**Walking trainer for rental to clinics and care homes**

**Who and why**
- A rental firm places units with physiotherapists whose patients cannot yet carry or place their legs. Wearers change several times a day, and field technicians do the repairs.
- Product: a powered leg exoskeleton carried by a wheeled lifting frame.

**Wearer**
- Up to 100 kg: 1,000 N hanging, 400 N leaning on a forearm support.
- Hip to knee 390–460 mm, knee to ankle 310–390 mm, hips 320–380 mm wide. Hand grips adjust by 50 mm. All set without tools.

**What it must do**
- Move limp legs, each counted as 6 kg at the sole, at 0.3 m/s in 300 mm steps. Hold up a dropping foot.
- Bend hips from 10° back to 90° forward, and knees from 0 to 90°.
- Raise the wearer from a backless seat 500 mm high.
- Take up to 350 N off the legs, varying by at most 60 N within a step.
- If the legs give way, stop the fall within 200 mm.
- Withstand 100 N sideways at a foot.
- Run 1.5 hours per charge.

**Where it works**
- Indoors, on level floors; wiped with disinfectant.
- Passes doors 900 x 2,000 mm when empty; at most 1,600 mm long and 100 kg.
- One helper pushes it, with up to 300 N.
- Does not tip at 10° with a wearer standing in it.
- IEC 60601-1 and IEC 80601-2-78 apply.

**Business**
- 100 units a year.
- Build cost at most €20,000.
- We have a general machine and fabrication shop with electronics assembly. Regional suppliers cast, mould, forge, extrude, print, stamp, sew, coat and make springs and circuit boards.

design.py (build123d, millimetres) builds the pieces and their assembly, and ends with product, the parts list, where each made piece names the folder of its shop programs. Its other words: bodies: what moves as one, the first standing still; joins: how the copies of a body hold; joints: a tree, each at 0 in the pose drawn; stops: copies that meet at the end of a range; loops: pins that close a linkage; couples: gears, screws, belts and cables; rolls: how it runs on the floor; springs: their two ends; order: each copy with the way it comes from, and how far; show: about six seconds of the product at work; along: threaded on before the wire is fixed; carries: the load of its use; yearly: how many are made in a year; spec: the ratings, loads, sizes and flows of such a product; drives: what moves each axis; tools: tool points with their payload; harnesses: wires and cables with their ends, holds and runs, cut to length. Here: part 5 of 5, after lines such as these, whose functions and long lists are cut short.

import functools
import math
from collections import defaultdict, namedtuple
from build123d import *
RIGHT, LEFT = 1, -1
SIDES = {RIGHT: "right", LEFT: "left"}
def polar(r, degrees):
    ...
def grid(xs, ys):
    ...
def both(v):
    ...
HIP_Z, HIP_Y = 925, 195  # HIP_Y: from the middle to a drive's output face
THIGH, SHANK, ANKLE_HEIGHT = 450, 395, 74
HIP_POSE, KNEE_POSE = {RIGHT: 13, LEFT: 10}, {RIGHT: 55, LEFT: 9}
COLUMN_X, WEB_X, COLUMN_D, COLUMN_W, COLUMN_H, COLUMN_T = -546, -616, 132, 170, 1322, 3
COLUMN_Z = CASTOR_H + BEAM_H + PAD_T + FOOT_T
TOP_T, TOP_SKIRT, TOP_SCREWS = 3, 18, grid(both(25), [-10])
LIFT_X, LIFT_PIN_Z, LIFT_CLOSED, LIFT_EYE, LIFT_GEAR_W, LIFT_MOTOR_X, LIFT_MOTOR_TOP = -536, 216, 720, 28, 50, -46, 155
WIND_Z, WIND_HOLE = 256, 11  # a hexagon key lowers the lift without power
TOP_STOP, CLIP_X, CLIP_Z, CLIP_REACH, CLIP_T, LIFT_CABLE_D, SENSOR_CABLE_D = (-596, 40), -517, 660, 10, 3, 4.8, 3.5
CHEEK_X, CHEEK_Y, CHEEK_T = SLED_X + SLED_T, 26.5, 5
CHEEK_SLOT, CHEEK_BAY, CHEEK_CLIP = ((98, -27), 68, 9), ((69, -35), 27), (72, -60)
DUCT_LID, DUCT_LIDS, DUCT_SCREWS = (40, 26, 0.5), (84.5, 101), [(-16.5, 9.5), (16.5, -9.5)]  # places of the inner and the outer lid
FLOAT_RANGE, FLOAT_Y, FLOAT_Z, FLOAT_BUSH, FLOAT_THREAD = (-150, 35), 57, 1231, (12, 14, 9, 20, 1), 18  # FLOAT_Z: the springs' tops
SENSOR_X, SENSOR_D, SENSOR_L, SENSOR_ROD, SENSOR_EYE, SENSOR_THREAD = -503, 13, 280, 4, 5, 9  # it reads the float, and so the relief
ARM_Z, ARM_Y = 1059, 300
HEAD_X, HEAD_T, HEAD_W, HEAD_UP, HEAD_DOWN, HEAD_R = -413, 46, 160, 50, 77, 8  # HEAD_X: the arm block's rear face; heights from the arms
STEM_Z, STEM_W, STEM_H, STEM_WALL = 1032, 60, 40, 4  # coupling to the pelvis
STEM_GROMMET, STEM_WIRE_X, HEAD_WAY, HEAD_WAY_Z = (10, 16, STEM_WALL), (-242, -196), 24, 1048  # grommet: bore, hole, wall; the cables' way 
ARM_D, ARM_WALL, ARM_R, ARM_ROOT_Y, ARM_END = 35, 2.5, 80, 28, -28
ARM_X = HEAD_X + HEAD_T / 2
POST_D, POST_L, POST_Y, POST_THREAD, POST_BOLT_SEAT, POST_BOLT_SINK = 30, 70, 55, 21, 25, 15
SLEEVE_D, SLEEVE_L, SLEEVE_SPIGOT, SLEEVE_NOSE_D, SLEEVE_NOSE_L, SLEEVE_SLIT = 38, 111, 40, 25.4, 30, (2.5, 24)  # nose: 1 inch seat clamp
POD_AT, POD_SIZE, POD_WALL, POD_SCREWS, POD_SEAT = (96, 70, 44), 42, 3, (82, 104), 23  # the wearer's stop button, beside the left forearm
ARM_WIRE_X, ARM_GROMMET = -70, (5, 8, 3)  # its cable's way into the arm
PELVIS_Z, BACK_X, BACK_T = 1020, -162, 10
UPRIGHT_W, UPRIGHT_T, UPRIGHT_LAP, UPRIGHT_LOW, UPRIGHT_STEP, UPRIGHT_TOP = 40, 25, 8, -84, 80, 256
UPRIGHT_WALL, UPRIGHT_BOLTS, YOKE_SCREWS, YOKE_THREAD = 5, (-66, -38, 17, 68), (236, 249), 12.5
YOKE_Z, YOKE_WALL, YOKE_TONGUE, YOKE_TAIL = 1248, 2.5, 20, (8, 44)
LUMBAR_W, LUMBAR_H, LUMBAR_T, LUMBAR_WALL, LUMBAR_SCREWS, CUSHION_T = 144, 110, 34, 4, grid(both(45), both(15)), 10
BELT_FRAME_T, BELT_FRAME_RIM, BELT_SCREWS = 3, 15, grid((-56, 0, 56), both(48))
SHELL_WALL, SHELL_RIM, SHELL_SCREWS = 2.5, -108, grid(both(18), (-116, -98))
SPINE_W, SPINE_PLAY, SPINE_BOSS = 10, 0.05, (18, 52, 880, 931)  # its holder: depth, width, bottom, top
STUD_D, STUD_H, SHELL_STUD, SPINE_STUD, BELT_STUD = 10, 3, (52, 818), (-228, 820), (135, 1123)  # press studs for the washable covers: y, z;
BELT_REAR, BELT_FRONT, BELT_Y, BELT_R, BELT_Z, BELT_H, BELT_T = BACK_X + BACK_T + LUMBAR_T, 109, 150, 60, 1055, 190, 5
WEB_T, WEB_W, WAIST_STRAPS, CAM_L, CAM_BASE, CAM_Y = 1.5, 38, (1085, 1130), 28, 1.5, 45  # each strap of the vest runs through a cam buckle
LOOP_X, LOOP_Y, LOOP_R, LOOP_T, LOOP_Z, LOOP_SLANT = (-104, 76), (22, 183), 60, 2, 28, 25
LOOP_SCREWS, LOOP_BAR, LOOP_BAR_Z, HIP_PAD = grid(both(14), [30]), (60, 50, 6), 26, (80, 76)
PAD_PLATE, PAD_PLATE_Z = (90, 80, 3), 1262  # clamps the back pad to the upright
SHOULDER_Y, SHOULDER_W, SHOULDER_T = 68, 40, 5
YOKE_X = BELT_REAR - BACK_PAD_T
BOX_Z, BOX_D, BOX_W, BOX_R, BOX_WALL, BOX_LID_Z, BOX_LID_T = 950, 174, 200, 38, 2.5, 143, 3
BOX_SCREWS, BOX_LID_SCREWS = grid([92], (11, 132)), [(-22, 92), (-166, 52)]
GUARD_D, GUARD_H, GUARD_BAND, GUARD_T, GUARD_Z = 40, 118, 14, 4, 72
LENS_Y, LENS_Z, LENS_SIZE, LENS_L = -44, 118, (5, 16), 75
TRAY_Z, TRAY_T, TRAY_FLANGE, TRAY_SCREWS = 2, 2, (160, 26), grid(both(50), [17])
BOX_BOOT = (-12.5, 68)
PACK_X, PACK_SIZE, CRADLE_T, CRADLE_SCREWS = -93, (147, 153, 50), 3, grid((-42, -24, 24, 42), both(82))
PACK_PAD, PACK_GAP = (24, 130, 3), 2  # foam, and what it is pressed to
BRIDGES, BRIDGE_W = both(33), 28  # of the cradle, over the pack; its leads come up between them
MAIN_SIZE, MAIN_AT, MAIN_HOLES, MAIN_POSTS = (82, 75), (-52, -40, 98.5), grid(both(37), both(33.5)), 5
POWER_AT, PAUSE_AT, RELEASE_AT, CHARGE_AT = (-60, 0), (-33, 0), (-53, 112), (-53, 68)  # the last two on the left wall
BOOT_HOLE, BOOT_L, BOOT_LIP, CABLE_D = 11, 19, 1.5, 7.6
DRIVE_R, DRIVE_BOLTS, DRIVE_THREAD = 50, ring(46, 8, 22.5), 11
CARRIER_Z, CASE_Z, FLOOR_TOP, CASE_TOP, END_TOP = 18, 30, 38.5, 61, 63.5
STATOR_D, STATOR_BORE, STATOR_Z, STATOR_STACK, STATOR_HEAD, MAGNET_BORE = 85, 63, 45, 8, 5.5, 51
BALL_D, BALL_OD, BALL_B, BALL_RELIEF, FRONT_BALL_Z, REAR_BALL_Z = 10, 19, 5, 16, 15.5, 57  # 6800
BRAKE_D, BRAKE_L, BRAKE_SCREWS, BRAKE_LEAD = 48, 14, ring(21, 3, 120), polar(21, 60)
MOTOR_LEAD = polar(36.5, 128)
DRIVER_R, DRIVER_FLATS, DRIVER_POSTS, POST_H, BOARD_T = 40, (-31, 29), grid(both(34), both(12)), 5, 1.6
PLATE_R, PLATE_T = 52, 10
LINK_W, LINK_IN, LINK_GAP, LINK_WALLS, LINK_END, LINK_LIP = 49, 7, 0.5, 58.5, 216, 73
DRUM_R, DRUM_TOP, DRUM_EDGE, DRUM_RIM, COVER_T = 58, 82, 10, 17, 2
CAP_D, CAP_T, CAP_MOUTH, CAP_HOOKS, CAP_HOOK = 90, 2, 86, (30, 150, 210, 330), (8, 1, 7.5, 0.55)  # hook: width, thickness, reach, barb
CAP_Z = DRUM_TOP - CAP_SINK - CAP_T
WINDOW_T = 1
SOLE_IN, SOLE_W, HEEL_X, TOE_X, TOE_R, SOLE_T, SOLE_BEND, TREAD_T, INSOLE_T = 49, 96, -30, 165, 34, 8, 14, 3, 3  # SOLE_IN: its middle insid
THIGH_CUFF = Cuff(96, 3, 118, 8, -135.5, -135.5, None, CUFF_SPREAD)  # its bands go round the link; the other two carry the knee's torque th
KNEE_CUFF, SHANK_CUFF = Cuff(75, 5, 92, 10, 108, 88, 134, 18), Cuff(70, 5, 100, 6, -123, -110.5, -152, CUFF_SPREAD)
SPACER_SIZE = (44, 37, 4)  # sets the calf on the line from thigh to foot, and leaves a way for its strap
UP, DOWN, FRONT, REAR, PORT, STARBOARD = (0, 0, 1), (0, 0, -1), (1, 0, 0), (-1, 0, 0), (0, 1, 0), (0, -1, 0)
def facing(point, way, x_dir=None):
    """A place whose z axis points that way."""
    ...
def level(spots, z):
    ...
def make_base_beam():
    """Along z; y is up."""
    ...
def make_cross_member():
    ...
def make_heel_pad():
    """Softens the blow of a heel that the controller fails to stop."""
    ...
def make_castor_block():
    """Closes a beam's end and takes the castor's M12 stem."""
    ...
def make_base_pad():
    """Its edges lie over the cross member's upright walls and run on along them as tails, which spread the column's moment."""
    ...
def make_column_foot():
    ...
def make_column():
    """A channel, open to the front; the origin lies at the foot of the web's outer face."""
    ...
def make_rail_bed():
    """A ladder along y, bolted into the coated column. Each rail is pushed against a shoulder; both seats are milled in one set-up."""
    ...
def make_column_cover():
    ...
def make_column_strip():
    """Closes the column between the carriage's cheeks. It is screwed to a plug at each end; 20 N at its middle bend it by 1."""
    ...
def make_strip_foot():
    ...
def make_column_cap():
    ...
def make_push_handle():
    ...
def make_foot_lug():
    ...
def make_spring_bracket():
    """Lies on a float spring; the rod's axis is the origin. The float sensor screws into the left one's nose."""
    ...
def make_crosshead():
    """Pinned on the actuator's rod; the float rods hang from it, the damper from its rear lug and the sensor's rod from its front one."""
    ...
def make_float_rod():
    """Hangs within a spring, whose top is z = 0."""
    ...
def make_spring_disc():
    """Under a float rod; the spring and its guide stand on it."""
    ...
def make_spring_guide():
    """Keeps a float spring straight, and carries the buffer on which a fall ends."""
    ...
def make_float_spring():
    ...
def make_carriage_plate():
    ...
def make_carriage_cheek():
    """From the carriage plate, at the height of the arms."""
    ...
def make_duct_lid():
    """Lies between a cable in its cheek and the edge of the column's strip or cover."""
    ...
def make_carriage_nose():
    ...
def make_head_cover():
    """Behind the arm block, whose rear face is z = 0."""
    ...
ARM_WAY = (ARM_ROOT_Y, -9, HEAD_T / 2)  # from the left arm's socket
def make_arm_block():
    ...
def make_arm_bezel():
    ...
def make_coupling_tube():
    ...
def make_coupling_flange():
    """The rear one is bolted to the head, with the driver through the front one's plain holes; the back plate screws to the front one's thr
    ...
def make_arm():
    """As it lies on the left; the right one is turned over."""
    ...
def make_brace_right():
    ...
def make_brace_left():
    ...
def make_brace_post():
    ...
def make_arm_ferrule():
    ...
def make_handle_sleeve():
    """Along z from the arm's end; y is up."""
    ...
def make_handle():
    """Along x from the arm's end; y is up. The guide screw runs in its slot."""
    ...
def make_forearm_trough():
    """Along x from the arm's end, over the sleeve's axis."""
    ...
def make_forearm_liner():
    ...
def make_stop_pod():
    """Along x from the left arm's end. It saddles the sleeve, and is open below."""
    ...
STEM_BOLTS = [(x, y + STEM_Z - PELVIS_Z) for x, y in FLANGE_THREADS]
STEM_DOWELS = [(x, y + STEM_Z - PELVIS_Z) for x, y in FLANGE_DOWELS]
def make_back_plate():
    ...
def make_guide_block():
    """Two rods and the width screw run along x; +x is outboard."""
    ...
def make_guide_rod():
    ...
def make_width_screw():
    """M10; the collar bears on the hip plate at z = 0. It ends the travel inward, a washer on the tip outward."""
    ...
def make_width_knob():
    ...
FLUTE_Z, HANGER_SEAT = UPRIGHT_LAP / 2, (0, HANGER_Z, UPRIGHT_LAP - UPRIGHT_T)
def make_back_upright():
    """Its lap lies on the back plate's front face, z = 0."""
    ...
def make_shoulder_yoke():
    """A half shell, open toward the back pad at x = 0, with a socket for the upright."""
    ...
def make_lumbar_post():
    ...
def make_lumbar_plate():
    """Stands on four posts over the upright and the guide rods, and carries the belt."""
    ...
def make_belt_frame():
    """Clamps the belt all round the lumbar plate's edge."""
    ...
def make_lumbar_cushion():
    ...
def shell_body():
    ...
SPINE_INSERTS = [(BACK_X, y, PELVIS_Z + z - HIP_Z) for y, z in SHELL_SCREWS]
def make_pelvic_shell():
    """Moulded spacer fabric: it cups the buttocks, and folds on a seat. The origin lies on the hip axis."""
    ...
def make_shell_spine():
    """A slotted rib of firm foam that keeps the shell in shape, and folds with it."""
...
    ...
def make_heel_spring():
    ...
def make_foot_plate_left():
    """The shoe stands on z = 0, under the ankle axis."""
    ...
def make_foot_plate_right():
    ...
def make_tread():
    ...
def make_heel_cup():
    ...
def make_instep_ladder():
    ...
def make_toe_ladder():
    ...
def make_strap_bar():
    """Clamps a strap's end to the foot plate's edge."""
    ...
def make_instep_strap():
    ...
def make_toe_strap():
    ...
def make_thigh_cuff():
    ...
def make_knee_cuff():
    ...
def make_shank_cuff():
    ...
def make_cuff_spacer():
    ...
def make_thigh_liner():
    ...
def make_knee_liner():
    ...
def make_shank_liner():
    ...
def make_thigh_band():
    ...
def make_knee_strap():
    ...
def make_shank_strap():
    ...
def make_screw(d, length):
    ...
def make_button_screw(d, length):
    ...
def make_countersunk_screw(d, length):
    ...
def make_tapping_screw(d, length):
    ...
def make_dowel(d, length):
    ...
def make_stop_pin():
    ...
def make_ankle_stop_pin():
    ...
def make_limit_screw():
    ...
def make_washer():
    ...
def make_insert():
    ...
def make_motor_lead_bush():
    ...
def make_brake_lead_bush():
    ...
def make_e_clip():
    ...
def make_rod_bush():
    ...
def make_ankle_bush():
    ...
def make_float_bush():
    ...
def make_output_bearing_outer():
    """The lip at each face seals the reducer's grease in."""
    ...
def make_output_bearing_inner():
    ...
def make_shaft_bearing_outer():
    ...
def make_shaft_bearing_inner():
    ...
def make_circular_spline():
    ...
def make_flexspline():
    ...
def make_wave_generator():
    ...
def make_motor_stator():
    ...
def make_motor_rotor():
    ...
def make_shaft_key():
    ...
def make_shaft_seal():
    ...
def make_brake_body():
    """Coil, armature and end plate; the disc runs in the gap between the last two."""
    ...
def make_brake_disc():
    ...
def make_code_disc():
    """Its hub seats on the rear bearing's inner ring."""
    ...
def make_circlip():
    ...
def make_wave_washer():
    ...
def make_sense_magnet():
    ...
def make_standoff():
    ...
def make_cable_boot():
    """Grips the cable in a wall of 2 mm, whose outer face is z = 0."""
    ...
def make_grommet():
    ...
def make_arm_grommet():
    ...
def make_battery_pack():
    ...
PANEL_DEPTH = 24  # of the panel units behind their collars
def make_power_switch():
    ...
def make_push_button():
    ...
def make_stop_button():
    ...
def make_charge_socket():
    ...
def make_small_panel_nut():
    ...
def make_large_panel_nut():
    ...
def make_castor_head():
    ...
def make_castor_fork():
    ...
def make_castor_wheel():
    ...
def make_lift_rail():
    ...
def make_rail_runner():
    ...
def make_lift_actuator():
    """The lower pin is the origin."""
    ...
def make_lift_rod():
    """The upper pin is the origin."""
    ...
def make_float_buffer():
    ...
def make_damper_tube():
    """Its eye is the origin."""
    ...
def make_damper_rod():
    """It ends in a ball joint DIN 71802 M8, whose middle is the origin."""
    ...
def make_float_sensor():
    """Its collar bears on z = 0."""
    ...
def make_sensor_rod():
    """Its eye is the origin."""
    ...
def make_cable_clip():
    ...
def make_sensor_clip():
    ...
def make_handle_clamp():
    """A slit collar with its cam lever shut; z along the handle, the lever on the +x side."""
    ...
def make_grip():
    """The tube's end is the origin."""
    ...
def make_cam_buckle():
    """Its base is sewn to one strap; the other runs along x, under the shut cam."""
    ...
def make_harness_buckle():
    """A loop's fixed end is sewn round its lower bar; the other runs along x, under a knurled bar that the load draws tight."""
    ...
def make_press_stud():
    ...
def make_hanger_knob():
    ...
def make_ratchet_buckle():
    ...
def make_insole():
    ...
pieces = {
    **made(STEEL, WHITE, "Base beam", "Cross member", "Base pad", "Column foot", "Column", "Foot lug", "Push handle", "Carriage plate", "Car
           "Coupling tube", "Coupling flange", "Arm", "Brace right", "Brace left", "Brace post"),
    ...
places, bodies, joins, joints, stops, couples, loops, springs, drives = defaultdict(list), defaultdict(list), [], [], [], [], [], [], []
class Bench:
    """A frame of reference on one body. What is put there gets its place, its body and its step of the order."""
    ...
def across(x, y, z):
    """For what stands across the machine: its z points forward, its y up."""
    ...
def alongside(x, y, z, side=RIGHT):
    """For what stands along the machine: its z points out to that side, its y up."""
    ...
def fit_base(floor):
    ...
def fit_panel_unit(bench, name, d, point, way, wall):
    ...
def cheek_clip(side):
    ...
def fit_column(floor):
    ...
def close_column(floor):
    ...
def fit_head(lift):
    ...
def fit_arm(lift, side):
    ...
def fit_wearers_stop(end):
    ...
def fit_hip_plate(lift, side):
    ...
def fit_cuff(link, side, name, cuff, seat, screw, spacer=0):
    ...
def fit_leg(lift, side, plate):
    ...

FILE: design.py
def fit_box(box):
    floor = TRAY_Z + TRAY_T
    tray = box.put("Box tray", Pos(0, 0, TRAY_Z), way=DOWN)
    box.fasten("Button screw", 4, 10, [(-TRAY_T, y, TRAY_Z + z) for y, z in TRAY_SCREWS], REAR)
    boots = {side: box.at(facing((BOX_BOOT[0], -side * BOX_BOOT[1], TRAY_Z), DOWN)) for side in SIDES}
    boots = {side: (boot.put("Cable boot", travel=10, join=(tray, "snap")), boot) for side, boot in boots.items()}
    group = box.aside()
    cradle = group.put("Battery cradle", Pos(PACK_X, 0, floor))
    group.put("Battery pad", *[Pos(PACK_X + x, 0, floor + PACK_SIZE[2] + PACK_GAP - PACK_PAD[2]) for x in BRIDGES], way=DOWN, join=(cradle, "glue"))
    board = group.at(alongside(*MAIN_AT))
    board.put("Main board", travel=60)
    board.fasten("Tapping screw", 2.9, 9.5, level(MAIN_HOLES, BOARD_T))
    group.put("Battery pack", Pos(PACK_X, 0, floor), way=DOWN)
    box.fit("battery and board", group, path=[(0, 0, 2), (0, -190, 0)])
    box.fasten("Tapping screw", 2.9, 9.5, [(PACK_X + x, y, TRAY_Z) for x, y in CRADLE_SCREWS], DOWN)
    for side in (LEFT, RIGHT):
        group = box.aside()
        half = group.put(f"Box half {SIDES[side]}")
        group.put("Box guard", facing((0, -side * BOX_W / 2, GUARD_Z), (0, -side, 0), FRONT), way=(0, -side, 0), join=(half, "glue"))
        if side == LEFT:
            for name, d, (x, z) in (("Push button", 16, RELEASE_AT), ("Charge socket", 12, CHARGE_AT)):
                fit_panel_unit(group, name, d, (x, BOX_W / 2, z), PORT, BOX_WALL)
        else:
            group.put("Lamp lens", across(-BOX_D, LENS_Y, LENS_Z), way=REAR, join=(half, "glue"))
        box.fit(f"{SIDES[side]} box half", group, way=(0, -side, 0), travel=110)
        box.fasten("Tapping screw", 3.5, 19, [(BACK_T, -side * y, z) for y, z in BOX_SCREWS], FRONT)
    group, top = box.aside(), BOX_LID_Z + BOX_LID_T
    group.put("Box panel", Pos(0, 0, BOX_LID_Z))
    fit_panel_unit(group, "Power switch", 12, (*POWER_AT, top), UP, BOX_LID_T)
    fit_panel_unit(group, "Push button", 16, (*PAUSE_AT, top), UP, BOX_LID_T)
    box.fit("panel", group, travel=50)
    box.fasten("Tapping screw", 2.9, 9.5, [(x, side * y, top) for x, y in BOX_LID_SCREWS for side in SIDES])
    return boots


def fit_back(lift, back):
    back.put("Back upright", Pos(0, 0, BACK_T))
    back.fasten("Button screw", 6, 16, level(grid([0], UPRIGHT_BOLTS), BACK_T + UPRIGHT_LAP))
    lift.put("Shoulder yoke", Pos(YOKE_X, 0, YOKE_Z))
    back.put("Hanger knob", Pos(0, 0, BACK_T) * facing(HANGER_SEAT, DOWN), way=DOWN, travel=8)
    group = lift.at(Pos(0, 0, HIP_Z)).aside()
    holder = group.put("Spine holder")
    group.put("Insert", *[across(*p) for p in SPINE_INSERTS], way=FRONT, join=(holder, "press"))  # knurled, and melted in
    spine = group.put("Shell spine", way=DOWN, join=(holder, "glue"))
    for side in SIDES:
        group.put("Press stud", alongside(SPINE_STUD[0], -side * SPINE_W / 2, SPINE_STUD[1] - HIP_Z, side), way=(0, -side, 0), join=(spine, "glue"))
    shell = group.put("Pelvic shell", way=FRONT, join=(spine, "sew"))
    seats = [shell_body().find_intersection_points(Axis((2 * BACK_X, y, SHELL_STUD[1] - HIP_Z), FRONT))[0] for y in both(SHELL_STUD[0])]
    group.put("Press stud", *[facing(*seat) for seat in seats], way=REAR, join=(shell, "sew"))
    lift.fit("pelvic shell", group, way=DOWN)
    back.fasten("Button screw", 5, 16, level(SHELL_SCREWS, BACK_T))
    back.put("Lumbar post", *[Pos(x, y, BACK_T) for x, y in LUMBAR_SCREWS])
    back.put("Lumbar plate", Pos(0, 0, BACK_T + LUMBAR_T - LUMBAR_WALL))
    back.fasten("Button screw", 5, 40, level(LUMBAR_SCREWS, BACK_T + LUMBAR_T))
    vest = lift.aside()
    belt = vest.put("Waist belt", Pos(0, 0, BELT_Z))
    for side in SIDES:
        out = Vector(polar(1, side * BELT_STUD[0]))
        vest.put("Press stud", facing(Vector(BELT_CORNERS[1][0], side * BELT_CORNERS[1][1], BELT_STUD[1]) + out * (BELT_R + BELT_T), out), way=tuple(out), join=(belt, "sew"))
    pad = vest.put("Back pad", across(YOKE_X, 0, YOKE_Z), way=REAR, join=(belt, "sew"))
    for y in both(SHOULDER_Y):
        brace = vest.at(alongside(0, y, BELT_Z + BELT_H / 2))
        strap = brace.put("Shoulder strap", way=PORT, join=(pad, "sew"))
        end = brace.at(Pos(*SHOULDER[:2]) * Rot(0, 0, CHEST_BEARING))
        end.put("Cam buckle", facing((SHOULDER[2] + SHOULDER_T, CAM_L / 2 - SHOULDER_REACH, 0), FRONT, PORT), way=FRONT, join=(strap, "sew"))
        brace.put("Chest strap", in_place="threaded", join=(belt, "sew"))
    for z in WAIST_STRAPS:
        strap = vest.put("Buckle strap", Pos(0, 0, z), way=FRONT, travel=160, join=(belt, "sew"))
        vest.put("Cam buckle", across(BELT_FRONT + WEB_T, CAM_Y, z), way=FRONT, join=(strap, "sew"))
        vest.put("Waist strap", Pos(0, 0, z), in_place="threaded", join=(belt, "sew"))
    lift.fit("vest", vest, way=FRONT, travel=150)
    inside = BACK_T + LUMBAR_T + BELT_T
    from_above = [(0, 0, 60), (0, BELT_H, 0)]
    frame = back.put("Belt frame", Pos(0, 0, inside), path=from_above)
    back.fasten("Button screw", 4, 12, level(BELT_SCREWS, inside + BELT_FRAME_T), path=from_above)
    back.put("Lumbar cushion", Pos(0, 0, inside + BELT_FRAME_T), path=from_above, join=(frame, "glue"))
    shoulders = lift.at(across(BELT_REAR, 0, PAD_PLATE_Z))
    plate = shoulders.put("Pad plate")
    shoulders.fasten("Button screw", 5, 40, pad_eyes(PAD_PLATE_Z, PAD_PLATE[2]))
    shoulders.put("Pad cushion", Pos(0, 0, PAD_PLATE[2]), join=(plate, "glue"))


def fit_leg_loop(lift, side):
    seat = lift.at(Pos(0, 0, HIP_Z) * Rot(0, 0, 180 * (side == RIGHT)), f"{SIDES[side]} width")
    loop = seat.put(f"Leg loop {SIDES[side]}", in_place="wound")
    seat.put("Harness buckle", Location(buckle_plane(side)), along=loop, join=(loop, "sew"))
    anchor = seat.at(alongside(0, LOOP_Y[1], LOOP_BAR_Z))
    bar = anchor.put("Loop bar", travel=20)
    anchor.fasten("Countersunk screw", 6, 16, level(LOOP_BAR_HOLES, LOOP_BAR[2]))
    anchor.put("Hip cushion", Pos(0, 0, LOOP_BAR[2]), travel=20, join=(bar, "glue"))
    seat.put(f"Loop pad {SIDES[side]}", travel=150, join=(loop, "glue"))


def close_drive(drive):
    cap = drive["bench"].at(Pos(0, 0, CAP_Z))
    lid = cap.put("Drive cap", travel=11, join=(drive["cover"], "snap"))
    for name in ("Upper window", "Lower window"):
        cap.put(name, Pos(0, 0, CAP_T - WINDOW_T), travel=5, join=(lid, "glue"))


order = []
ground = Bench(Location(), "frame", order)
carriage = ground.at(body="float")
back_plate, control_box = carriage.at(across(BACK_X, 0, PELVIS_Z)), carriage.at(Pos(BACK_X, 0, BOX_Z))
left_arm = carriage.at(Pos(ARM_END, ARM_Y, ARM_Z))
castor_wheels = fit_base(ground)
fit_column(ground)
fit_head(carriage)
back_plate.fasten("Dowel", 6, 16, level(STEM_DOWELS, -7), join=(back_plate.put("Back plate"), "press"))
back_plate.fasten("Button screw", 8, 20, level(STEM_BOLTS, BACK_T))
legs = {side: fit_leg(carriage, side, fit_hip_plate(carriage, side)) for side in SIDES}
for side in SIDES:
    fit_arm(carriage, side)
wearers_stop = fit_wearers_stop(left_arm)
box_boots = fit_box(control_box)
for side, leg in legs.items():
    close_drive(leg["hip"])
    close_drive(leg["knee"])
    fit_cuff(leg["hip"]["bench"], side, "Thigh", THIGH_CUFF, LINK_IN, 10)
    fit_cuff(leg["thigh"], side, "Knee", KNEE_CUFF, -PLATE_T, 16)
    fit_cuff(leg["knee"]["bench"], side, "Shank", SHANK_CUFF, LINK_IN, 16, SPACER_SIZE[2])
    fit_leg_loop(carriage, side)
fit_back(carriage, back_plate)
helpers_stop = close_column(ground)


# ---------------------------------------------------------------- Wiring; but for the leg cables' loops
# Rails: 48 V from the battery pack, fused 25 A. Behind the stop relay, which closes after a precharge, it feeds each leg (9.4 A at rating, slow fuse of 12 A) and the lift (4 A, fused 5 A).
#   12 V 1 A and 3.3 V are made from it on each board. Charging: 54.6 V from the charge socket, fused 3 A. Training ends at a fifth of the charge, kept for lift and brakes.
# Each joint: motor (5 A, 9.7 A for seconds) on J3 of its driver board by the motor leads, brake (0.1 A) on J4 by the brake leads; the output's encoder and the rotor's
#   two Hall sensors are chips on that board. The hip cable brings the supply, on XT30 plugs (15 A, 30 A for seconds), and CAN, brake line and release line,
#   on a PicoBlade (125 V) beside each; the knee cable takes them on.
# Lift: supply and CAN from J7 by the lift cable. It reports its height; the float sensor on J11 gives the rest of the pelvis's height, and the relief. The main board
#   stops lowering once the float has risen by 10, with 30 N on the wearer, and halts the legs when the float runs down fast or reaches its buffers.
# Stop buttons, the wearer's (stop leads) and the helper's (lift cable): in series with the relays' coils. Either cuts all five drives and the brake lines, which also
#   shuts the bridges off, and opens a second switch in the lift's feed. Release button: while held, it frees the brakes and shuts the bridges off, whatever the
#   controllers do, so that the legs can be bent by hand. Power switch and pause button: panel leads.

LEG_AMPS = 9.4
SUPPLY_CORES, SIGNAL_CORES = [("GND", "black"), ("+48V", "red")], [("CANH", "yellow", 0.05), ("CANL", "green", 0.05), ("BRAKES", "blue", 0.2), ("RELEASE", "white", 0.01)]
LIFT_CORES = [("+48V_LIFT", "red", 0.5, 4), ("GND", "black", 0.5, 4), ("CANH", "yellow", 0.14, 0.05), ("CANL", "green", 0.14, 0.05), ("STOP", "orange", 0.14, 0.15), ("COIL", "white", 0.14, 0.15)]
SENSOR_CORES = [("SENSOR", "brown"), ("FLOAT", "white"), ("GND", "blue")]
TAPE_PITCH, CLIP_JACKET = 215, 8
HIP_LOOP, KNEE_LOOP, BOOT_GRIP, JACKET_IN, LIFT_LOOP = 450, 510, 6, 3, 740  # to reach at the longest thigh and the deepest bend
OVER_BOARD_Z, OVER_TUBE_Z, GAP_R = BOX_LID_Z - 3.5, STEM_Z - BOX_Z + STEM_H / 2 + 1.7, (DRIVE_R + DRUM_R - COVER_T) / 2

MAIN, RADIO_SOCKET = "Main board-1", (29.5, 18.5, BOARD_T + 3.2)
Tail = namedtuple("Tail", "supply signals boot runs holds", defaults=({},))  # the cores of a leg cable, from its boot to a board's two sockets


def socket(board, reference, **more):
    return {"board": board, "ref": reference, **more}


def terminal(bench, copy, by, point, way, row=FRONT, **more):
    return {"on": copy, "by": by, "at": bench.point(point), "out": bench.way(way), "row": bench.way(row), **more}


def taped(copy, point, along=PORT):
    return {"tape": {"by": "tape", "on": copy, "at": control_box.point(point), "along": along}}


def route(bench, *steps):
    """Free lengths, holds and points, in turn."""
    return [bench.point(step) if isinstance(step, tuple) else step for step in steps]


def leads(name, after, start, end, steps, size, amps, wires, holds=None, **cover):
    """Loose wires from a board's socket to one unit; each is net, the socket's pin, colour."""
    return {"name": name, "after": after, "ends": {"board": start, "unit": end}, "holds": holds or {}, "runs": [{"via": ["board", *steps, "unit"], **cover}],
            "wires": [[net, f"board.{pin}", f"unit.{k}", f"{size} {colour}", amps] for k, (net, pin, colour) in enumerate(wires, 1)]}


def drive_leads(name, drive):
    link, board = drive["bench"], drive["board"]
    motor = terminal(link, drive["stator"], "lead", (*MOTOR_LEAD, STATOR_Z + STATOR_STACK + STATOR_HEAD), UP, pitch=2.1)
    brake = terminal(link, drive["brake"], "lead", (*BRAKE_LEAD, REAR_BALL_Z), UP, pitch=1.2)
    return [leads(f"{name} motor leads", board, socket(board, "J3", fitted_in_place=True), motor, route(link, 40, (-13, 45, 72), (-22, 38, 67)),
                  "AWG20 silicone", 5, [("U", 1, "brown"), ("V", 2, "black"), ("W", 3, "grey")]),
            leads(f"{name} brake leads", board, socket(board, "J4", fitted_in_place=True), brake, route(link, 40, (11, 37, 69), (10, 27, 65)),
                  "AWG24 PTFE", 0.1, [("BRAKES", 1, "red"), ("BRAKE_LOW", 2, "blue")])]


def drive_tail(drive, boot, supply, signals):
    """The cores climb between motor case and cover: a length, then bearings and heights. Those from the first boot take the nearer sockets."""
    side = drive["side"]
    plugs = [socket(drive["board"], pair[::side][boot], out=drive["bench"].way(STARBOARD), fitted_in_place=True, keyed="both pairs of sockets are wired alike") for pair in (("J1", "J2"), ("J5", "J6"))]
    runs = []
    for end, (length, *turns) in (("supply", supply), ("signals", signals)):
        points = [(side * x, y, z) for x, y, z in ((*polar(GAP_R if z < END_TOP else DRIVE_R, bearing), z) for bearing, z in turns)]
        runs.append({"via": route(drive["bench"], "strip", length, *points, end)})
    return Tail(*plugs, drive["boots"][boot], runs)


def box_tail(side):
    plugs = [socket(MAIN, pair[side == LEFT], after="@battery and board", fitted_in_place=True, keyed="both legs' sockets are wired alike") for pair in (("J2", "J3"), ("J9", "J10"))]
    if side == RIGHT:
        return Tail(*plugs, box_boots[side], [{"via": route(control_box, "strip", 90, (-14, -76, 48), (-28, -78, 66), "supply")}, {"via": route(control_box, "strip", 85, (-10, -62, 60), "signals")}])
    runs = [{"via": route(control_box, "strip", 120, (-11, 52, 23), "tape", 42, "fork"), "cover": "braid"},
            {"via": route(control_box, "fork", 110, (-20, -76, 86), (-46, -84, 84), "supply")}, {"via": route(control_box, "fork", 75, (-20, -60, 84), (-38, -56, 80), "signals")}]
    return Tail(*plugs, box_boots[side], runs, {**taped("Box tray-1", (-TRAY_T - 3.4, -34, 22)), "fork": {"at": control_box.point((-7, -58, 50)), "along": UP}})


def leg_cable(name, upper, lower, loop, amps, leg=None):
    """On the main board, each leg has a supply and a brake line of its own."""
    ends, holds, runs, wires = {}, {**upper.holds}, [["upper boot", *loop, "lower boot"]], []
    bus = [(f"supply.{pin}", net, colour, "AWG16 silicone", amps) for pin, (net, colour) in enumerate(SUPPLY_CORES, 1)]
    bus += [(f"signals.{pin}", net, colour, "0.14 mm2 flex", load) for pin, (net, colour, load) in enumerate(SIGNAL_CORES, 1)]
    for key, tail in (("upper", upper), ("lower", lower)):
        (boot, bench), grip, strip = tail.boot, f"{key} boot", f"{key} strip"
        ends.update({f"{key} supply": tail.supply, f"{key} signals": tail.signals, strip: {"on": boot, "by": "strip", "at": bench.point((0, 0, -JACKET_IN)), "along": bench.way(UP)}})
        holds[grip] = {"by": boot, "at": bench.point((0, 0, BOOT_GRIP)), "along": bench.way(UP)}
        runs.append([grip, BOOT_GRIP + JACKET_IN, strip])
        runs += [{**run, "via": [f"{key} {step}" if f"{key} {step}" in ends else step for step in run["via"]]} for run in tail.runs]
        own = {net: f"{net}_{leg}>{net}" for net in ("+48V", "BRAKES") if leg and key == "upper"}
        wires += [[own.get(net, net), f"{key} {pin}", f"{strip}.{core}", f"{size} {colour}", load] for core, (pin, net, colour, size, load) in enumerate(bus, 1)]
    cores = [[net, str(core), str(core), f"{colour} {size}", load] for core, (_, net, colour, size, load) in enumerate(bus, 1)]
    return {"name": name, "after": box_boots[LEFT][0], "ends": ends, "holds": holds, "runs": runs, "wires": wires,
            "cables": [{"kind": "6x0.14 robot cable, two cores of AWG16, CAN pair twisted", "d": CABLE_D, "from": "upper strip", "to": "lower strip", "cores": cores}]}


def leg_wiring(side, hip, knee):
    name = SIDES[side].title()
    hip_loop = route(carriage, HIP_LOOP, (-160, -side * 135, 865), (-135, -side * 185, 785), (-140, -side * 225, 870))
    knee_loop = route(hip["bench"], KNEE_LOOP, (-side * 66, -210, 40), (-side * 75, -280, 40), (-side * 130, -385, 35))
    hip_in = drive_tail(hip, 0, (135, (166, 46), (170, 60), (185, 72), (215, 73), (240, 73)), (95, (180, 42), (215, 66)))
    hip_out = drive_tail(hip, 1, (95, (238, 42), (262, 56)), (130, (245, 39), (285, 44), (305, 62)))
    knee_in = drive_tail(knee, 0, (75, (232, 56)), (55, (215, 62)))
    return drive_leads(f"{name} hip", hip) + drive_leads(f"{name} knee", knee) + [
        leg_cable(f"{name} hip cable", box_tail(side), hip_in, hip_loop, LEG_AMPS, name.upper()), leg_cable(f"{name} knee cable", hip_out, knee_in, knee_loop, LEG_AMPS / 2)]


def over_board(x):
    return (x, -57, OVER_BOARD_Z - 4), (x, -45, OVER_BOARD_Z), (x, -28, OVER_BOARD_Z)


def box_wiring(box):
    inner, top = BOX_W / 2 - PANEL_DEPTH, BOX_LID_Z + BOX_LID_T - PANEL_DEPTH
    pack = terminal(box, "Battery pack-1", "lead", (-83, -68, TRAY_Z + TRAY_T + PACK_SIZE[2]), UP, pitch=5)
    release, charge = (terminal(box, copy, "solder", (x, inner, z), STARBOARD, pitch=4) for copy, (x, z) in (("Push button-1", RELEASE_AT), ("Charge socket-1", CHARGE_AT)))
    power, pause = (terminal(box, copy, "solder", (*at, top), DOWN, pitch=4) for copy, at in (("Power switch-1", POWER_AT), ("Push button-2", PAUSE_AT)))
    return [leads("Battery leads", "@battery and board", socket(MAIN, "J1"), pack, route(box, 62, (-78, -82, 88)), "AWG12 silicone", 23, [("GND", 1, "black"), ("BAT", 2, "red")]),
            leads("Release leads", "@left box half", socket(MAIN, "J8"), release, route(box, 112, *over_board(-47), "tape", 74, (-48, 50, 110)),
                  "AWG24", 0.42, [("RELEASE_FEED", 1, "red"), ("RELEASE", 2, "blue")], taped("Coupling tube-1", (-46, 18, OVER_TUBE_Z)), cover="twisted"),
            leads("Charge leads", "@left box half", socket(MAIN, "J6"), charge, route(box, 112, *over_board(-70), "tape", 90, (-62, 52, 84)),
                  "AWG22", 2, [("CHARGE", 1, "red"), ("GND", 2, "black")], taped("Coupling tube-1", (-71, 12, OVER_TUBE_Z)), cover="twisted"),
            {"name": "Panel leads", "after": "@left box half", "ends": {"board": socket(MAIN, "J5"), "power": power, "pause": pause},
             "holds": {"fork": {"at": box.point((-56, -26, 118)), "along": DOWN}},
             "runs": [route(box, "board", 90, *over_board(-58), "fork"), route(box, "fork", 48, (-60, -12, 107), "power"), route(box, "fork", 56, (-40, -14, 107), "pause")],
             "wires": [["WAKE", "board.1", "power.1", "AWG24 red", 0.01], ["EN", "board.2", "power.2", "AWG24 white", 0.01],
                       ["PAUSE", "board.3", "pause.1", "AWG24 blue", 0.01], ["GND", "board.4", "pause.2", "AWG24 black", 0.01]]}]


def stop_leads(box, arm):
    """From the wearer's button through the left arm, the head and the coupling tube."""
    x, y, top = POD_AT
    entry, way_z, eye = ARM_END + ARM_WIRE_X, ARM_Z + ARM_WAY[1], STEM_WIRE_X[0]
    inside = [(eye, 46, STEM_Z + 10), (eye, STEM_W / 2, STEM_Z), (eye - 25, 10, STEM_Z), (HEAD_X + HEAD_T, 5, STEM_Z + 5), (ARM_X, 18, way_z), (ARM_X - 9, POST_Y, ARM_Z),
              (ARM_X, ARM_Y - ARM_R, ARM_Z), (ARM_X + 23, ARM_Y - 23, ARM_Z), (ARM_X + ARM_R, ARM_Y, ARM_Z), (entry - 25, ARM_Y + 5, ARM_Z), (entry, ARM_Y - ARM_D / 2, ARM_Z)]
    return {"name": "Stop leads", "after": "@battery and board",
            "ends": {"board": socket(MAIN, "J4", fitted_in_place=True), "button": terminal(arm, wearers_stop, "solder", (x, y, top - PANEL_DEPTH), DOWN, pitch=4)},
            "holds": {**taped("Coupling tube-1", (eye - BACK_X - 6, 12, OVER_TUBE_Z)), "tie": {"tie": "Handle sleeve-2", "at": arm.point((45, 0, -SLEEVE_D / 2 - 2)), "along": REAR}},
            "runs": [{"via": route(box, "board", 112, *over_board(-79), "tape"), "cover": "twisted"},
                     {"via": ["tape", 940, *map(list, inside), *route(arm, (ARM_WIRE_X + 15, -32, -10), (-10, -8, -24), "tie", 135, (90, 55, -26), "button")], "cover": "sleeve"}],
            "wires": [["+12V", "board.1", "button.1", "AWG24 red", 0.15], ["STOP", "board.3", "button.2", "AWG24 orange", 0.15]]}


def aerial(box):
    radio = terminal(box.at(alongside(*MAIN_AT)), MAIN, "U.FL", RADIO_SOCKET, UP, PORT, exit=FRONT)
    y, z = BOX_WALL + 0.8 - BOX_W / 2, MAIN_AT[2] + RADIO_SOCKET[1]
    return {"name": "Aerial", "after": "@right box half", "ends": {"radio": radio, "tip": {"by": "open", "body": box.body, "at": box.point((-62, y, z)), "out": FRONT}},
            "holds": taped("Box half right-1", (-31, y, z), REAR), "runs": [route(box, "radio", 80, (-10, -75, z), "tape", 31, "tip")],
            "cables": [{"kind": "coax aerial lead, 2.4 GHz", "d": 1.13, "from": "radio", "to": "tip"}]}


def through_cheek(side, clip, d):
    """From the front grommet through the coupling tube, the head and a cheek's duct: the points, and the clip behind it."""
    eye, y, z = STEM_WIRE_X[1], -side * (CHEEK_Y + CHEEK_T / 2), ARM_Z + CHEEK_SLOT[0][1]
    points = [(eye - 10, 8 - side * 3, STEM_Z), (eye - 50, -side * 8, STEM_Z - 6), (HEAD_X + 6, -side * 7, STEM_Z), (CHEEK_X + DUCT_LIDS[1] + 8, y, z), (CHEEK_X + DUCT_LIDS[0], y, z)]
    return points, {"by": clip, "at": ground.at(cheek_clip(side)).point((CLIP_REACH, 0, d / 2 + 1)), "along": DOWN}


def sensor_cable(box):
    points, clip = through_cheek(LEFT, "Sensor clip-1", SENSOR_CABLE_D)
    ends = {"board": socket(MAIN, "J11", fitted_in_place=True), "strip": {"on": "Grommet-2", "by": "strip", "at": (STEM_WIRE_X[1] + 2.9, STEM_W / 2 + 6, STEM_Z), "along": PORT},
            "sensor": terminal(ground, "Float sensor-1", "lead", (SENSOR_X, FLOAT_Y - SENSOR_D / 2, FLOAT_Z - SENSOR_L + 5), STARBOARD)}
    runs = [{"via": route(box, "board", 115, *over_board(-14), "tape", 65, (-18, 48, 94), "strip"), "cover": "twisted"}, route(ground, "strip", 370, *points, "cheek", 55, "sensor")]
    return {"name": "Sensor cable", "after": "@battery and board", "ends": ends, "holds": {**taped("Coupling tube-1", (-14, 16, OVER_TUBE_Z)), "cheek": clip}, "runs": runs,
            "wires": [[net, f"board.{pin}", f"strip.{pin}", f"0.14 mm2 flex {colour}", 0.01] for pin, (net, colour) in enumerate(SENSOR_CORES, 1)],
            "cables": [{"kind": "3x0.14 robot cable", "d": SENSOR_CABLE_D, "from": "strip", "to": "sensor",
                        "cores": [[net, str(pin), str(pin), colour, 0.01] for pin, (net, colour) in enumerate(SENSOR_CORES, 1)]}]}


def lift_cable(box, floor):
    """Through the right cheek, then hanging in a U inside the column. Its tails pass under the springs' lowest place, and one climbs the column's corner."""
    points, cheek = through_cheek(RIGHT, "Cable clip-2", LIFT_CABLE_D)
    flange, web, top = COLUMN_W / 2 - COLUMN_T, WEB_X + COLUMN_T + 1.6, COLUMN_Z + COLUMN_H + TOP_T - PANEL_DEPTH
    clip = (CLIP_X + CLIP_REACH, flange - LIFT_CABLE_D / 2 - 1, CLIP_Z)
    tapes = {f"web {k}": {"by": "tape", "on": "Column-1", "at": (web, flange - 6, z), "along": UP, "after": "@column"} for k, z in enumerate(range(360, 1460, TAPE_PITCH), 1)}
    downs = {f"flange {k}": {"by": "tape", "on": "Column-1", "at": (clip[0] + 10, flange - 2.6, z), "along": DOWN} for k, z in enumerate((600, 460, 320), 1)}
    ends = {"board": socket(MAIN, "J7", fitted_in_place=True),
            "upper strip": {"on": "Grommet-2", "by": "strip", "at": (STEM_WIRE_X[1] - 2.2, STEM_W / 2 + 6, STEM_Z), "along": PORT},
            "lower strip": {"on": "Cable clip-1", "by": "strip", "at": (*clip[:2], CLIP_Z + CLIP_JACKET), "along": UP},
            "motor": terminal(floor, "Lift actuator-1", "Micro-Fit 2x2", (LIFT_X - 10, LIFT_GEAR_W / 2, WIND_Z), PORT, fitted_in_place=True),
            "button": terminal(floor, helpers_stop, "solder", (*TOP_STOP, top), DOWN, PORT, pitch=4)}
    holds = {**taped("Coupling tube-1", (-26, 16, OVER_TUBE_Z + 1)), "cheek": cheek, "clip": {"by": "Cable clip-1", "at": clip, "along": UP}, **downs, **tapes}
    runs = [route(box, "board", 120, (-28, -66, OVER_BOARD_Z - 5), *over_board(-26)[1:], "tape", 65, (-30, 50, 96), "upper strip"),
            route(floor, "upper strip", 375, *points, "cheek", LIFT_LOOP, (*cheek["at"][:2], CLIP_Z - 100), (clip[0], 22, CLIP_Z - 160), "clip", CLIP_JACKET, "lower strip"),
            {"via": route(floor, "lower strip", 130, (-498, 72, CLIP_Z + 30), (-484, 72, CLIP_Z), "flange 1", 140, "flange 2", 140, "flange 3", 120, (-520, 72, 265), "motor"), "cover": "sleeve"},
            {"via": route(floor, "flange 3", 175, (-530, 79, 295), (-590, 79, 310), *[step for tape in tapes for step in (TAPE_PITCH, tape)][1:], 90, (-608, 60, 1490), "button"), "cover": "twisted"}]
    wires, cores = [], []
    for pin, (net, colour, size, amps) in enumerate(LIFT_CORES, 1):
        far = f"motor.{pin}" if pin <= 4 else f"button.{pin - 4}"
        wires += [[net, one, other, f"{size} mm2 flex {colour}", amps] for one, other in ((f"board.{pin}", f"upper strip.{pin}"), (far, f"lower strip.{pin}"))]
        cores.append([net, str(pin), str(pin), f"{colour} {size} mm2", amps])
    return {"name": "Lift cable", "after": "@battery and board", "ends": ends, "holds": holds, "runs": runs, "wires": wires,
            "cables": [{"kind": "6x0.14 robot cable, two cores of 0.5, twisted pairs", "d": LIFT_CABLE_D, "from": "upper strip", "to": "lower strip", "cores": cores}]}


harnesses = [harness for side, leg in legs.items() for harness in leg_wiring(side, leg["hip"], leg["knee"])] + box_wiring(control_box) + [
    aerial(control_box), stop_leads(control_box, left_arm), lift_cable(control_box, ground), sensor_cable(control_box)]


def placed(name, piece):
    return [place * piece for place in places[name]]


if __name__ == "__main__":
    assembly = Compound(children=[
        *placed("Base beam", make_base_beam()),  # Base beam
        *placed("Cross member", make_cross_member()),  # Cross member
        *placed("Base pad", make_base_pad()),  # Base pad
        *placed("Column foot", make_column_foot()),  # Column foot
        *placed("Column", make_column()),  # Column
        *placed("Foot lug", make_foot_lug()),  # Foot lug
        *placed("Push handle", make_push_handle()),  # Push handle
        *placed("Carriage plate", make_carriage_plate()),  # Carriage plate
        *placed("Carriage cheek", make_carriage_cheek()),  # Carriage cheek
        *placed("Carriage nose", make_carriage_nose()),  # Carriage nose
        *placed("Coupling tube", make_coupling_tube()),  # Coupling tube
        *placed("Coupling flange", make_coupling_flange()),  # Coupling flange
        *placed("Arm", make_arm()),  # Arm
        *placed("Brace right", make_brace_right()),  # Brace right
        *placed("Brace left", make_brace_left()),  # Brace left
        *placed("Brace post", make_brace_post()),  # Brace post
        *placed("Spring bracket", make_spring_bracket()),  # Spring bracket
        *placed("Column cover", make_column_cover()),  # Column cover
        *placed("Box tray", make_box_tray()),  # Box tray
        *placed("Column strip", make_column_strip()),  # Column strip
        *placed("Foot plate right", make_foot_plate_right()),  # Foot plate right
        *placed("Foot plate left", make_foot_plate_left()),  # Foot plate left
        *placed("Thigh cuff", make_thigh_cuff()),  # Thigh cuff
        *placed("Knee cuff", make_knee_cuff()),  # Knee cuff
        *placed("Shank cuff", make_shank_cuff()),  # Shank cuff
        *placed("Cuff spacer", make_cuff_spacer()),  # Cuff spacer
        *placed("Castor block", make_castor_block()),  # Castor block
        *placed("Arm block", make_arm_block()),  # Arm block
        *placed("Handle sleeve", make_handle_sleeve()),  # Handle sleeve
        *placed("Back plate", make_back_plate()),  # Back plate
        *placed("Motor case", make_motor_case()),  # Motor case
        *placed("End cap", make_end_cap()),  # End cap
        *placed("Ankle plate", make_ankle_plate()),  # Ankle plate
        *placed("Lumbar post", make_lumbar_post()),  # Lumbar post
        *placed("Lumbar plate", make_lumbar_plate()),  # Lumbar plate
        *placed("Belt frame", make_belt_frame()),  # Belt frame
        *placed("Pad plate", make_pad_plate()),  # Pad plate
        *placed("Crosshead", make_crosshead()),  # Crosshead
        *placed("Loop bar", make_loop_bar()),  # Loop bar
        *placed("Guide block", make_guide_block()),  # Guide block
        *placed("Back upright", make_back_upright()),  # Back upright
        *placed("Sleeve collar", make_sleeve_collar()),  # Sleeve collar
        *placed("Rail bed", make_rail_bed()),  # Rail bed
        *placed("Strip foot", make_strip_foot()),  # Strip foot
        *placed("Link body", make_link_body()),  # Link body
        *placed("Thigh bar", make_thigh_bar()),  # Thigh bar
        *placed("Shank bar", make_shank_bar()),  # Shank bar
        *placed("Stirrup", make_stirrup()),  # Stirrup
        *placed("Hip plate right", make_hip_plate_right()),  # Hip plate right
        *placed("Hip plate left", make_hip_plate_left()),  # Hip plate left
        *placed("Knee plate right", make_knee_plate_right()),  # Knee plate right
        *placed("Knee plate left", make_knee_plate_left()),  # Knee plate left
        *placed("Float rod", make_float_rod()),  # Float rod
        *placed("Output hub", make_output_hub()),  # Output hub
        *placed("Spline carrier", make_spline_carrier()),  # Spline carrier
        *placed("Guide rod", make_guide_rod()),  # Guide rod
        *placed("Lock pin", make_lock_pin()),  # Lock pin
        *placed("Rocker pivot", make_rocker_pivot()),  # Rocker pivot
        *placed("Ankle pin", make_ankle_pin()),  # Ankle pin
        *placed("Lift pin", make_lift_pin()),  # Lift pin
        *placed("Crosshead pin", make_crosshead_pin()),  # Crosshead pin
        *placed("Rotor shaft", make_rotor_shaft()),  # Rotor shaft
        *placed("Rotor cup", make_rotor_cup()),  # Rotor cup
        *placed("Width screw", make_width_screw()),  # Width screw
        *placed("Guide lid", make_guide_lid()),  # Guide lid
        *placed("Strap bar", make_strap_bar()),  # Strap bar
        *placed("Spring disc", make_spring_disc()),  # Spring disc
        *placed("Duct lid", make_duct_lid()),  # Duct lid
        *placed("Handle", make_handle()),  # Handle
        *placed("Lock spring", make_lock_spring()),  # Lock spring
        *placed("Toe spring", make_toe_spring()),  # Toe spring
        *placed("Heel spring", make_heel_spring()),  # Heel spring
        *placed("Float spring", make_float_spring()),  # Float spring
        *placed("Arm ferrule", make_arm_ferrule()),  # Arm ferrule
        *placed("Spring guide", make_spring_guide()),  # Spring guide
        *placed("Thigh cover right", make_thigh_cover_right()),  # Thigh cover right
        *placed("Thigh cover left", make_thigh_cover_left()),  # Thigh cover left
        *placed("Shank cover right", make_shank_cover_right()),  # Shank cover right
        *placed("Shank cover left", make_shank_cover_left()),  # Shank cover left
        *placed("Box half right", make_box_half_right()),  # Box half right
        *placed("Box half left", make_box_half_left()),  # Box half left
        *placed("Head cover", make_head_cover()),  # Head cover
        *placed("Column cap", make_column_cap()),  # Column cap
        *placed("Drive cap", make_drive_cap()),  # Drive cap
        *placed("Lock rocker", make_lock_rocker()),  # Lock rocker
        *placed("Box guard", make_box_guard()),  # Box guard
        *placed("Box panel", make_box_panel()),  # Box panel
        *placed("Arm bezel", make_arm_bezel()),  # Arm bezel
        *placed("Strap cleat", make_strap_cleat()),  # Strap cleat
        *placed("Forearm trough", make_forearm_trough()),  # Forearm trough
        *placed("Width knob", make_width_knob()),  # Width knob
        *placed("Shoulder yoke", make_shoulder_yoke()),  # Shoulder yoke
        *placed("Spine holder", make_spine_holder()),  # Spine holder
        *placed("Battery cradle", make_battery_cradle()),  # Battery cradle
        *placed("Heel cup", make_heel_cup()),  # Heel cup
        *placed("Stop pod", make_stop_pod()),  # Stop pod
        *placed("Spring seat", make_spring_seat()),  # Spring seat
        *placed("Upper window", make_upper_window()),  # Upper window
        *placed("Lower window", make_lower_window()),  # Lower window
        *placed("Lamp lens", make_lamp_lens()),  # Lamp lens
        *placed("Battery pad", make_battery_pad()),  # Battery pad
        *placed("Shell spine", make_shell_spine()),  # Shell spine
        *placed("Lumbar cushion", make_lumbar_cushion()),  # Lumbar cushion
        *placed("Pad cushion", make_pad_cushion()),  # Pad cushion
        *placed("Forearm liner", make_forearm_liner()),  # Forearm liner
        *placed("Thigh liner", make_thigh_liner()),  # Thigh liner
        *placed("Knee liner", make_knee_liner()),  # Knee liner
        *placed("Shank liner", make_shank_liner()),  # Shank liner
        *placed("Loop pad right", make_loop_pad_right()),  # Loop pad right
        *placed("Loop pad left", make_loop_pad_left()),  # Loop pad left
        *placed("Hip cushion", make_hip_cushion()),  # Hip cushion
        *placed("Heel pad", make_heel_pad()),  # Heel pad
        *placed("Pelvic shell", make_pelvic_shell()),  # Pelvic shell
        *placed("Waist belt", make_waist_belt()),  # Waist belt
        *placed("Waist strap", make_waist_strap()),  # Waist strap
        *placed("Buckle strap", make_buckle_strap()),  # Buckle strap
        *placed("Shoulder strap", make_shoulder_strap()),  # Shoulder strap
        *placed("Chest strap", make_chest_strap()),  # Chest strap
        *placed("Back pad", make_back_pad()),  # Back pad
        *placed("Leg loop right", make_leg_loop_right()),  # Leg loop right
        *placed("Leg loop left", make_leg_loop_left()),  # Leg loop left
        *placed("Thigh band", make_thigh_band()),  # Thigh band
        *placed("Knee strap", make_knee_strap()),  # Knee strap
        *placed("Shank strap", make_shank_strap()),  # Shank strap
        *placed("Instep strap", make_instep_strap()),  # Instep strap
        *placed("Toe strap", make_toe_strap()),  # Toe strap
        *placed("Tread", make_tread()),  # Tread
        *placed("Driver board", make_driver_board()),  # Driver board
        *placed("Main board", make_main_board()),  # Main board
        *placed("Circular spline", make_circular_spline()),  # Circular spline
        *placed("Flexspline", make_flexspline()),  # Flexspline
        *placed("Wave generator", make_wave_generator()),  # Wave generator
        *placed("Motor stator", make_motor_stator()),  # Motor stator
        *placed("Motor rotor", make_motor_rotor()),  # Motor rotor
        *placed("Brake body", make_brake_body()),  # Brake body
        *placed("Brake disc", make_brake_disc()),  # Brake disc
        *placed("Output bearing outer", make_output_bearing_outer()),  # Output bearing outer
        *placed("Output bearing inner", make_output_bearing_inner()),  # Output bearing inner
        *placed("Shaft bearing outer", make_shaft_bearing_outer()),  # Shaft bearing outer
        *placed("Shaft bearing inner", make_shaft_bearing_inner()),  # Shaft bearing inner
        *placed("Shaft key", make_shaft_key()),  # Shaft key
        *placed("Shaft seal", make_shaft_seal()),  # Shaft seal
        *placed("Code disc", make_code_disc()),  # Code disc
        *placed("Circlip", make_circlip()),  # Circlip
        *placed("Wave washer", make_wave_washer()),  # Wave washer
        *placed("Limit screw", make_limit_screw()),  # Limit screw
        *placed("Sense magnet", make_sense_magnet()),  # Sense magnet
        *placed("Standoff", make_standoff()),  # Standoff
        *placed("Stop pin", make_stop_pin()),  # Stop pin
        *placed("Ankle stop pin", make_ankle_stop_pin()),  # Ankle stop pin
        *placed("Washer", make_washer()),  # Washer
        *placed("Insert", make_insert()),  # Insert
        *placed("E clip", make_e_clip()),  # E clip
        *placed("Rod bush", make_rod_bush()),  # Rod bush
        *placed("Ankle bush", make_ankle_bush()),  # Ankle bush
        *placed("Motor lead bush", make_motor_lead_bush()),  # Motor lead bush
        *placed("Brake lead bush", make_brake_lead_bush()),  # Brake lead bush
        *placed("Cable boot", make_cable_boot()),  # Cable boot
        *placed("Grommet", make_grommet()),  # Grommet
        *placed("Battery pack", make_battery_pack()),  # Battery pack
        *placed("Power switch", make_power_switch()),  # Power switch
        *placed("Push button", make_push_button()),  # Push button
        *placed("Stop button", make_stop_button()),  # Stop button
        *placed("Charge socket", make_charge_socket()),  # Charge socket
        *placed("Small panel nut", make_small_panel_nut()),  # Small panel nut
        *placed("Large panel nut", make_large_panel_nut()),  # Large panel nut
        *placed("Castor head", make_castor_head()),  # Castor head
        *placed("Castor fork", make_castor_fork()),  # Castor fork
        *placed("Castor wheel", make_castor_wheel()),  # Castor wheel
        *placed("Lift rail", make_lift_rail()),  # Lift rail
        *placed("Rail runner", make_rail_runner()),  # Rail runner
        *placed("Lift actuator", make_lift_actuator()),  # Lift actuator
        *placed("Lift rod", make_lift_rod()),  # Lift rod
        *placed("Float bush", make_float_bush()),  # Float bush
        *placed("Float buffer", make_float_buffer()),  # Float buffer
        *placed("Damper tube", make_damper_tube()),  # Damper tube
        *placed("Damper rod", make_damper_rod()),  # Damper rod
        *placed("Float sensor", make_float_sensor()),  # Float sensor
        *placed("Sensor rod", make_sensor_rod()),  # Sensor rod
        *placed("Cable clip", make_cable_clip()),  # Cable clip
        *placed("Sensor clip", make_sensor_clip()),  # Sensor clip
        *placed("Arm grommet", make_arm_grommet()),  # Arm grommet
        *placed("Handle clamp", make_handle_clamp()),  # Handle clamp
        *placed("Grip", make_grip()),  # Grip
        *placed("Cam buckle", make_cam_buckle()),  # Cam buckle
        *placed("Harness buckle", make_harness_buckle()),  # Harness buckle
        *placed("Press stud", make_press_stud()),  # Press stud
        *placed("Hanger knob", make_hanger_knob()),  # Hanger knob
        *placed("Ratchet buckle", make_ratchet_buckle()),  # Ratchet buckle
        *placed("Instep ladder", make_instep_ladder()),  # Instep ladder
        *placed("Toe ladder", make_toe_ladder()),  # Toe ladder
        *placed("Insole", make_insole()),  # Insole
        *placed("Button screw M6x16", make_button_screw(6, 16)),  # Button screw M6x16
        *placed("Screw M10x20", make_screw(10, 20)),  # Screw M10x20
        *placed("Button screw M5x12", make_button_screw(5, 12)),  # Button screw M5x12
        *placed("Screw M4x18", make_screw(4, 18)),  # Screw M4x18
        *placed("Button screw M4x6", make_button_screw(4, 6)),  # Button screw M4x6
        *placed("Button screw M3x5", make_button_screw(3, 5)),  # Button screw M3x5
        *placed("Button screw M4x8", make_button_screw(4, 8)),  # Button screw M4x8
        *placed("Screw M4x12", make_screw(4, 12)),  # Screw M4x12
        *placed("Button screw M8x20", make_button_screw(8, 20)),  # Button screw M8x20

        *placed("Button screw M8x30", make_button_screw(8, 30)),  # Button screw M8x30
        *placed("Button screw M4x12", make_button_screw(4, 12)),  # Button screw M4x12
        *placed("Button screw M4x10", make_button_screw(4, 10)),  # Button screw M4x10
        *placed("Dowel 6x16", make_dowel(6, 16)),  # Dowel 6x16
        *placed("Screw M8x70", make_screw(8, 70)),  # Screw M8x70
        *placed("Screw M6x35", make_screw(6, 35)),  # Screw M6x35
        *placed("Screw M6x30", make_screw(6, 30)),  # Screw M6x30
        *placed("Dowel 3x16", make_dowel(3, 16)),  # Dowel 3x16
        *placed("Dowel 5x16", make_dowel(5, 16)),  # Dowel 5x16
        *placed("Dowel 4x55", make_dowel(4, 55)),  # Dowel 4x55
        *placed("Screw M3x12", make_screw(3, 12)),  # Screw M3x12
        *placed("Screw M2.5x10", make_screw(2.5, 10)),  # Screw M2.5x10
        *placed("Screw M4x55", make_screw(4, 55)),  # Screw M4x55
        *placed("Button screw M2.5x5", make_button_screw(2.5, 5)),  # Button screw M2.5x5
        *placed("Dowel 4x16", make_dowel(4, 16)),  # Dowel 4x16
        *placed("Button screw M3x16", make_button_screw(3, 16)),  # Button screw M3x16
        *placed("Screw M5x12", make_screw(5, 12)),  # Screw M5x12
        *placed("Dowel 2.5x16", make_dowel(2.5, 16)),  # Dowel 2.5x16
        *placed("Button screw M3x10", make_button_screw(3, 10)),  # Button screw M3x10
        *placed("Button screw M3x8", make_button_screw(3, 8)),  # Button screw M3x8
        *placed("Screw M5x16", make_screw(5, 16)),  # Screw M5x16
        *placed("Screw M6x25", make_screw(6, 25)),  # Screw M6x25
        *placed("Tapping screw 2.9x13", make_tapping_screw(2.9, 13)),  # Tapping screw 2.9x13
        *placed("Button screw M6x20", make_button_screw(6, 20)),  # Button screw M6x20
        *placed("Screw M8x120", make_screw(8, 120)),  # Screw M8x120
        *placed("Button screw M5x8", make_button_screw(5, 8)),  # Button screw M5x8
        *placed("Button screw M5x16", make_button_screw(5, 16)),  # Button screw M5x16
        *placed("Tapping screw 2.9x9.5", make_tapping_screw(2.9, 9.5)),  # Tapping screw 2.9x9.5
        *placed("Tapping screw 3.5x19", make_tapping_screw(3.5, 19)),  # Tapping screw 3.5x19
        *placed("Button screw M5x10", make_button_screw(5, 10)),  # Button screw M5x10
        *placed("Countersunk screw M6x16", make_countersunk_screw(6, 16)),  # Countersunk screw M6x16
        *placed("Button screw M5x40", make_button_screw(5, 40)),  # Button screw M5x40
        *placed("Screw M4x25", make_screw(4, 25)),  # Screw M4x25
    ])


def leg_angles(ahead, drop, raised):
    """Hip, knee and ankle for an ankle axis that far ahead of the hip and under it. The foot rolls off over its toe, and then its spring holds it up."""
    span = math.hypot(ahead, drop)
    hip = math.degrees(math.atan2(ahead, drop) + math.acos((THIGH ** 2 + span ** 2 - SHANK ** 2) / (2 * THIGH * span)))
    knee = math.degrees(math.acos((span ** 2 - THIGH ** 2 - SHANK ** 2) / (2 * THIGH * SHANK)))
    on_toe = knee - hip - math.degrees(raised / (TOE_X + TOE_SPARE))
    return hip, knee, max(on_toe, min(knee - hip, SWING_ANKLE))


def stance(feet, drop, give, roll, seconds):
    move = {"roll": round(roll, 2), "lift": round(drop + give + ANKLE_HEIGHT + SOLE_T + TREAD_T + SOLE_PLAY - HIP_Z, 2), "float": round(-give, 2)}
    for side, (ahead, raised) in zip(SIDES, feet):
        angles = zip(("hip", "knee", "ankle"), leg_angles(ahead, drop - raised, raised), (HIP_POSE[side], KNEE_POSE[side], 0))
        move.update({f"{SIDES[side]} {joint}": round(angle - drawn, 2) for joint, angle, drawn in angles})
    return {"move": move, "seconds": seconds, "steady": True}


def gait(k):
    """How far a foot is ahead and raised at that beat; beat 0 is the middle of its swing."""
    phase = (k / BEATS + 0.5) % 2
    if phase < 1:
        return -STEP / 2 * math.cos(math.pi * phase), STEP_RISE * math.sin(math.pi * phase) ** 2
    return STEP * (1.5 - phase), 0


def stride(k):
    """The lift stands still, and the pelvis rides over the standing leg on the float springs."""
    feet = gait(k), gait(k + BEATS)
    drop = math.sqrt(STANDING_LEG ** 2 - min(feet, key=lambda foot: foot[1])[0] ** 2)
    return stance(feet, drop, RELIEF_GIVE + STANDING_LEG - drop, STEP * k / BEATS, 0.08 if k else 0.4)


def squat(knee, lean):
    """How far the ankle axis is ahead of the hip and under it, with the shank leaning forward."""
    (thigh_drop, thigh_reach), (shank_drop, shank_reach) = polar(THIGH, knee - lean), polar(SHANK, lean)
    return thigh_reach - shank_reach, thigh_drop + shank_drop


# The controller keeps each heel within 440 behind the hip, clear of the pad on the cross member
STANDING_LEG, RELIEF_GIVE, SWING_ANKLE, SOLE_PLAY, TOE_SPARE = 843, 100, 12, 0.3, 40
STEP, STEP_RISE, BEATS = 320, 65, 16
SITTING = [squat(knee, 4 + 10 * math.sin(math.pi * k / 20)) for k, knee in enumerate(range(8, 89, 4))]
show = [stride(k) for k in range(2 * BEATS + 1)]
show += [stance([(0, gait(k)[1]), (0, 0)], STANDING_LEG, RELIEF_GIVE, 2 * STEP, 0.06) for k in range(1, BEATS // 2)]
show += [stance([(ahead, 0)] * 2, drop, RELIEF_GIVE, 2 * STEP - ahead, 0.09) for ahead, drop in SITTING + SITTING[-2::-1]]

product = {
    "name": "Lower-limb rehabilitation exoskeleton on a wheeled lifting frame",
    "yearly": 100,
    "pieces": pieces,
    "bodies": bodies,
    "joins": joins,  # welds are MAG fillets (flare grooves along the base pad's edges), made in jigs before coating
    "joints": joints,
    "stops": stops,
    "couples": couples,
    "loops": loops,
    "springs": springs,
    "drives": drives,
    "tools": [{**leg["sole"], "payload_kg": 6} for leg in legs.values()],  # the limp leg of a wearer of 100 kg, taken at the sole
    "rolls": {"along": FRONT, "wheels": castor_wheels},  # drawn along by the standing foot
    "harnesses": harnesses,
    "order": order,
    "show": show,
    "carries": [{"on": ["Leg loop right-1", "Leg loop left-1"], "newtons": 1000}, {"on": ["Forearm trough-1", "Forearm trough-2"], "newtons": 400}],  # a wearer of 100 kg
    "spec": {"grams": 81500, "volts": 48, "watts": 160, "run_hours": 1.5},
}
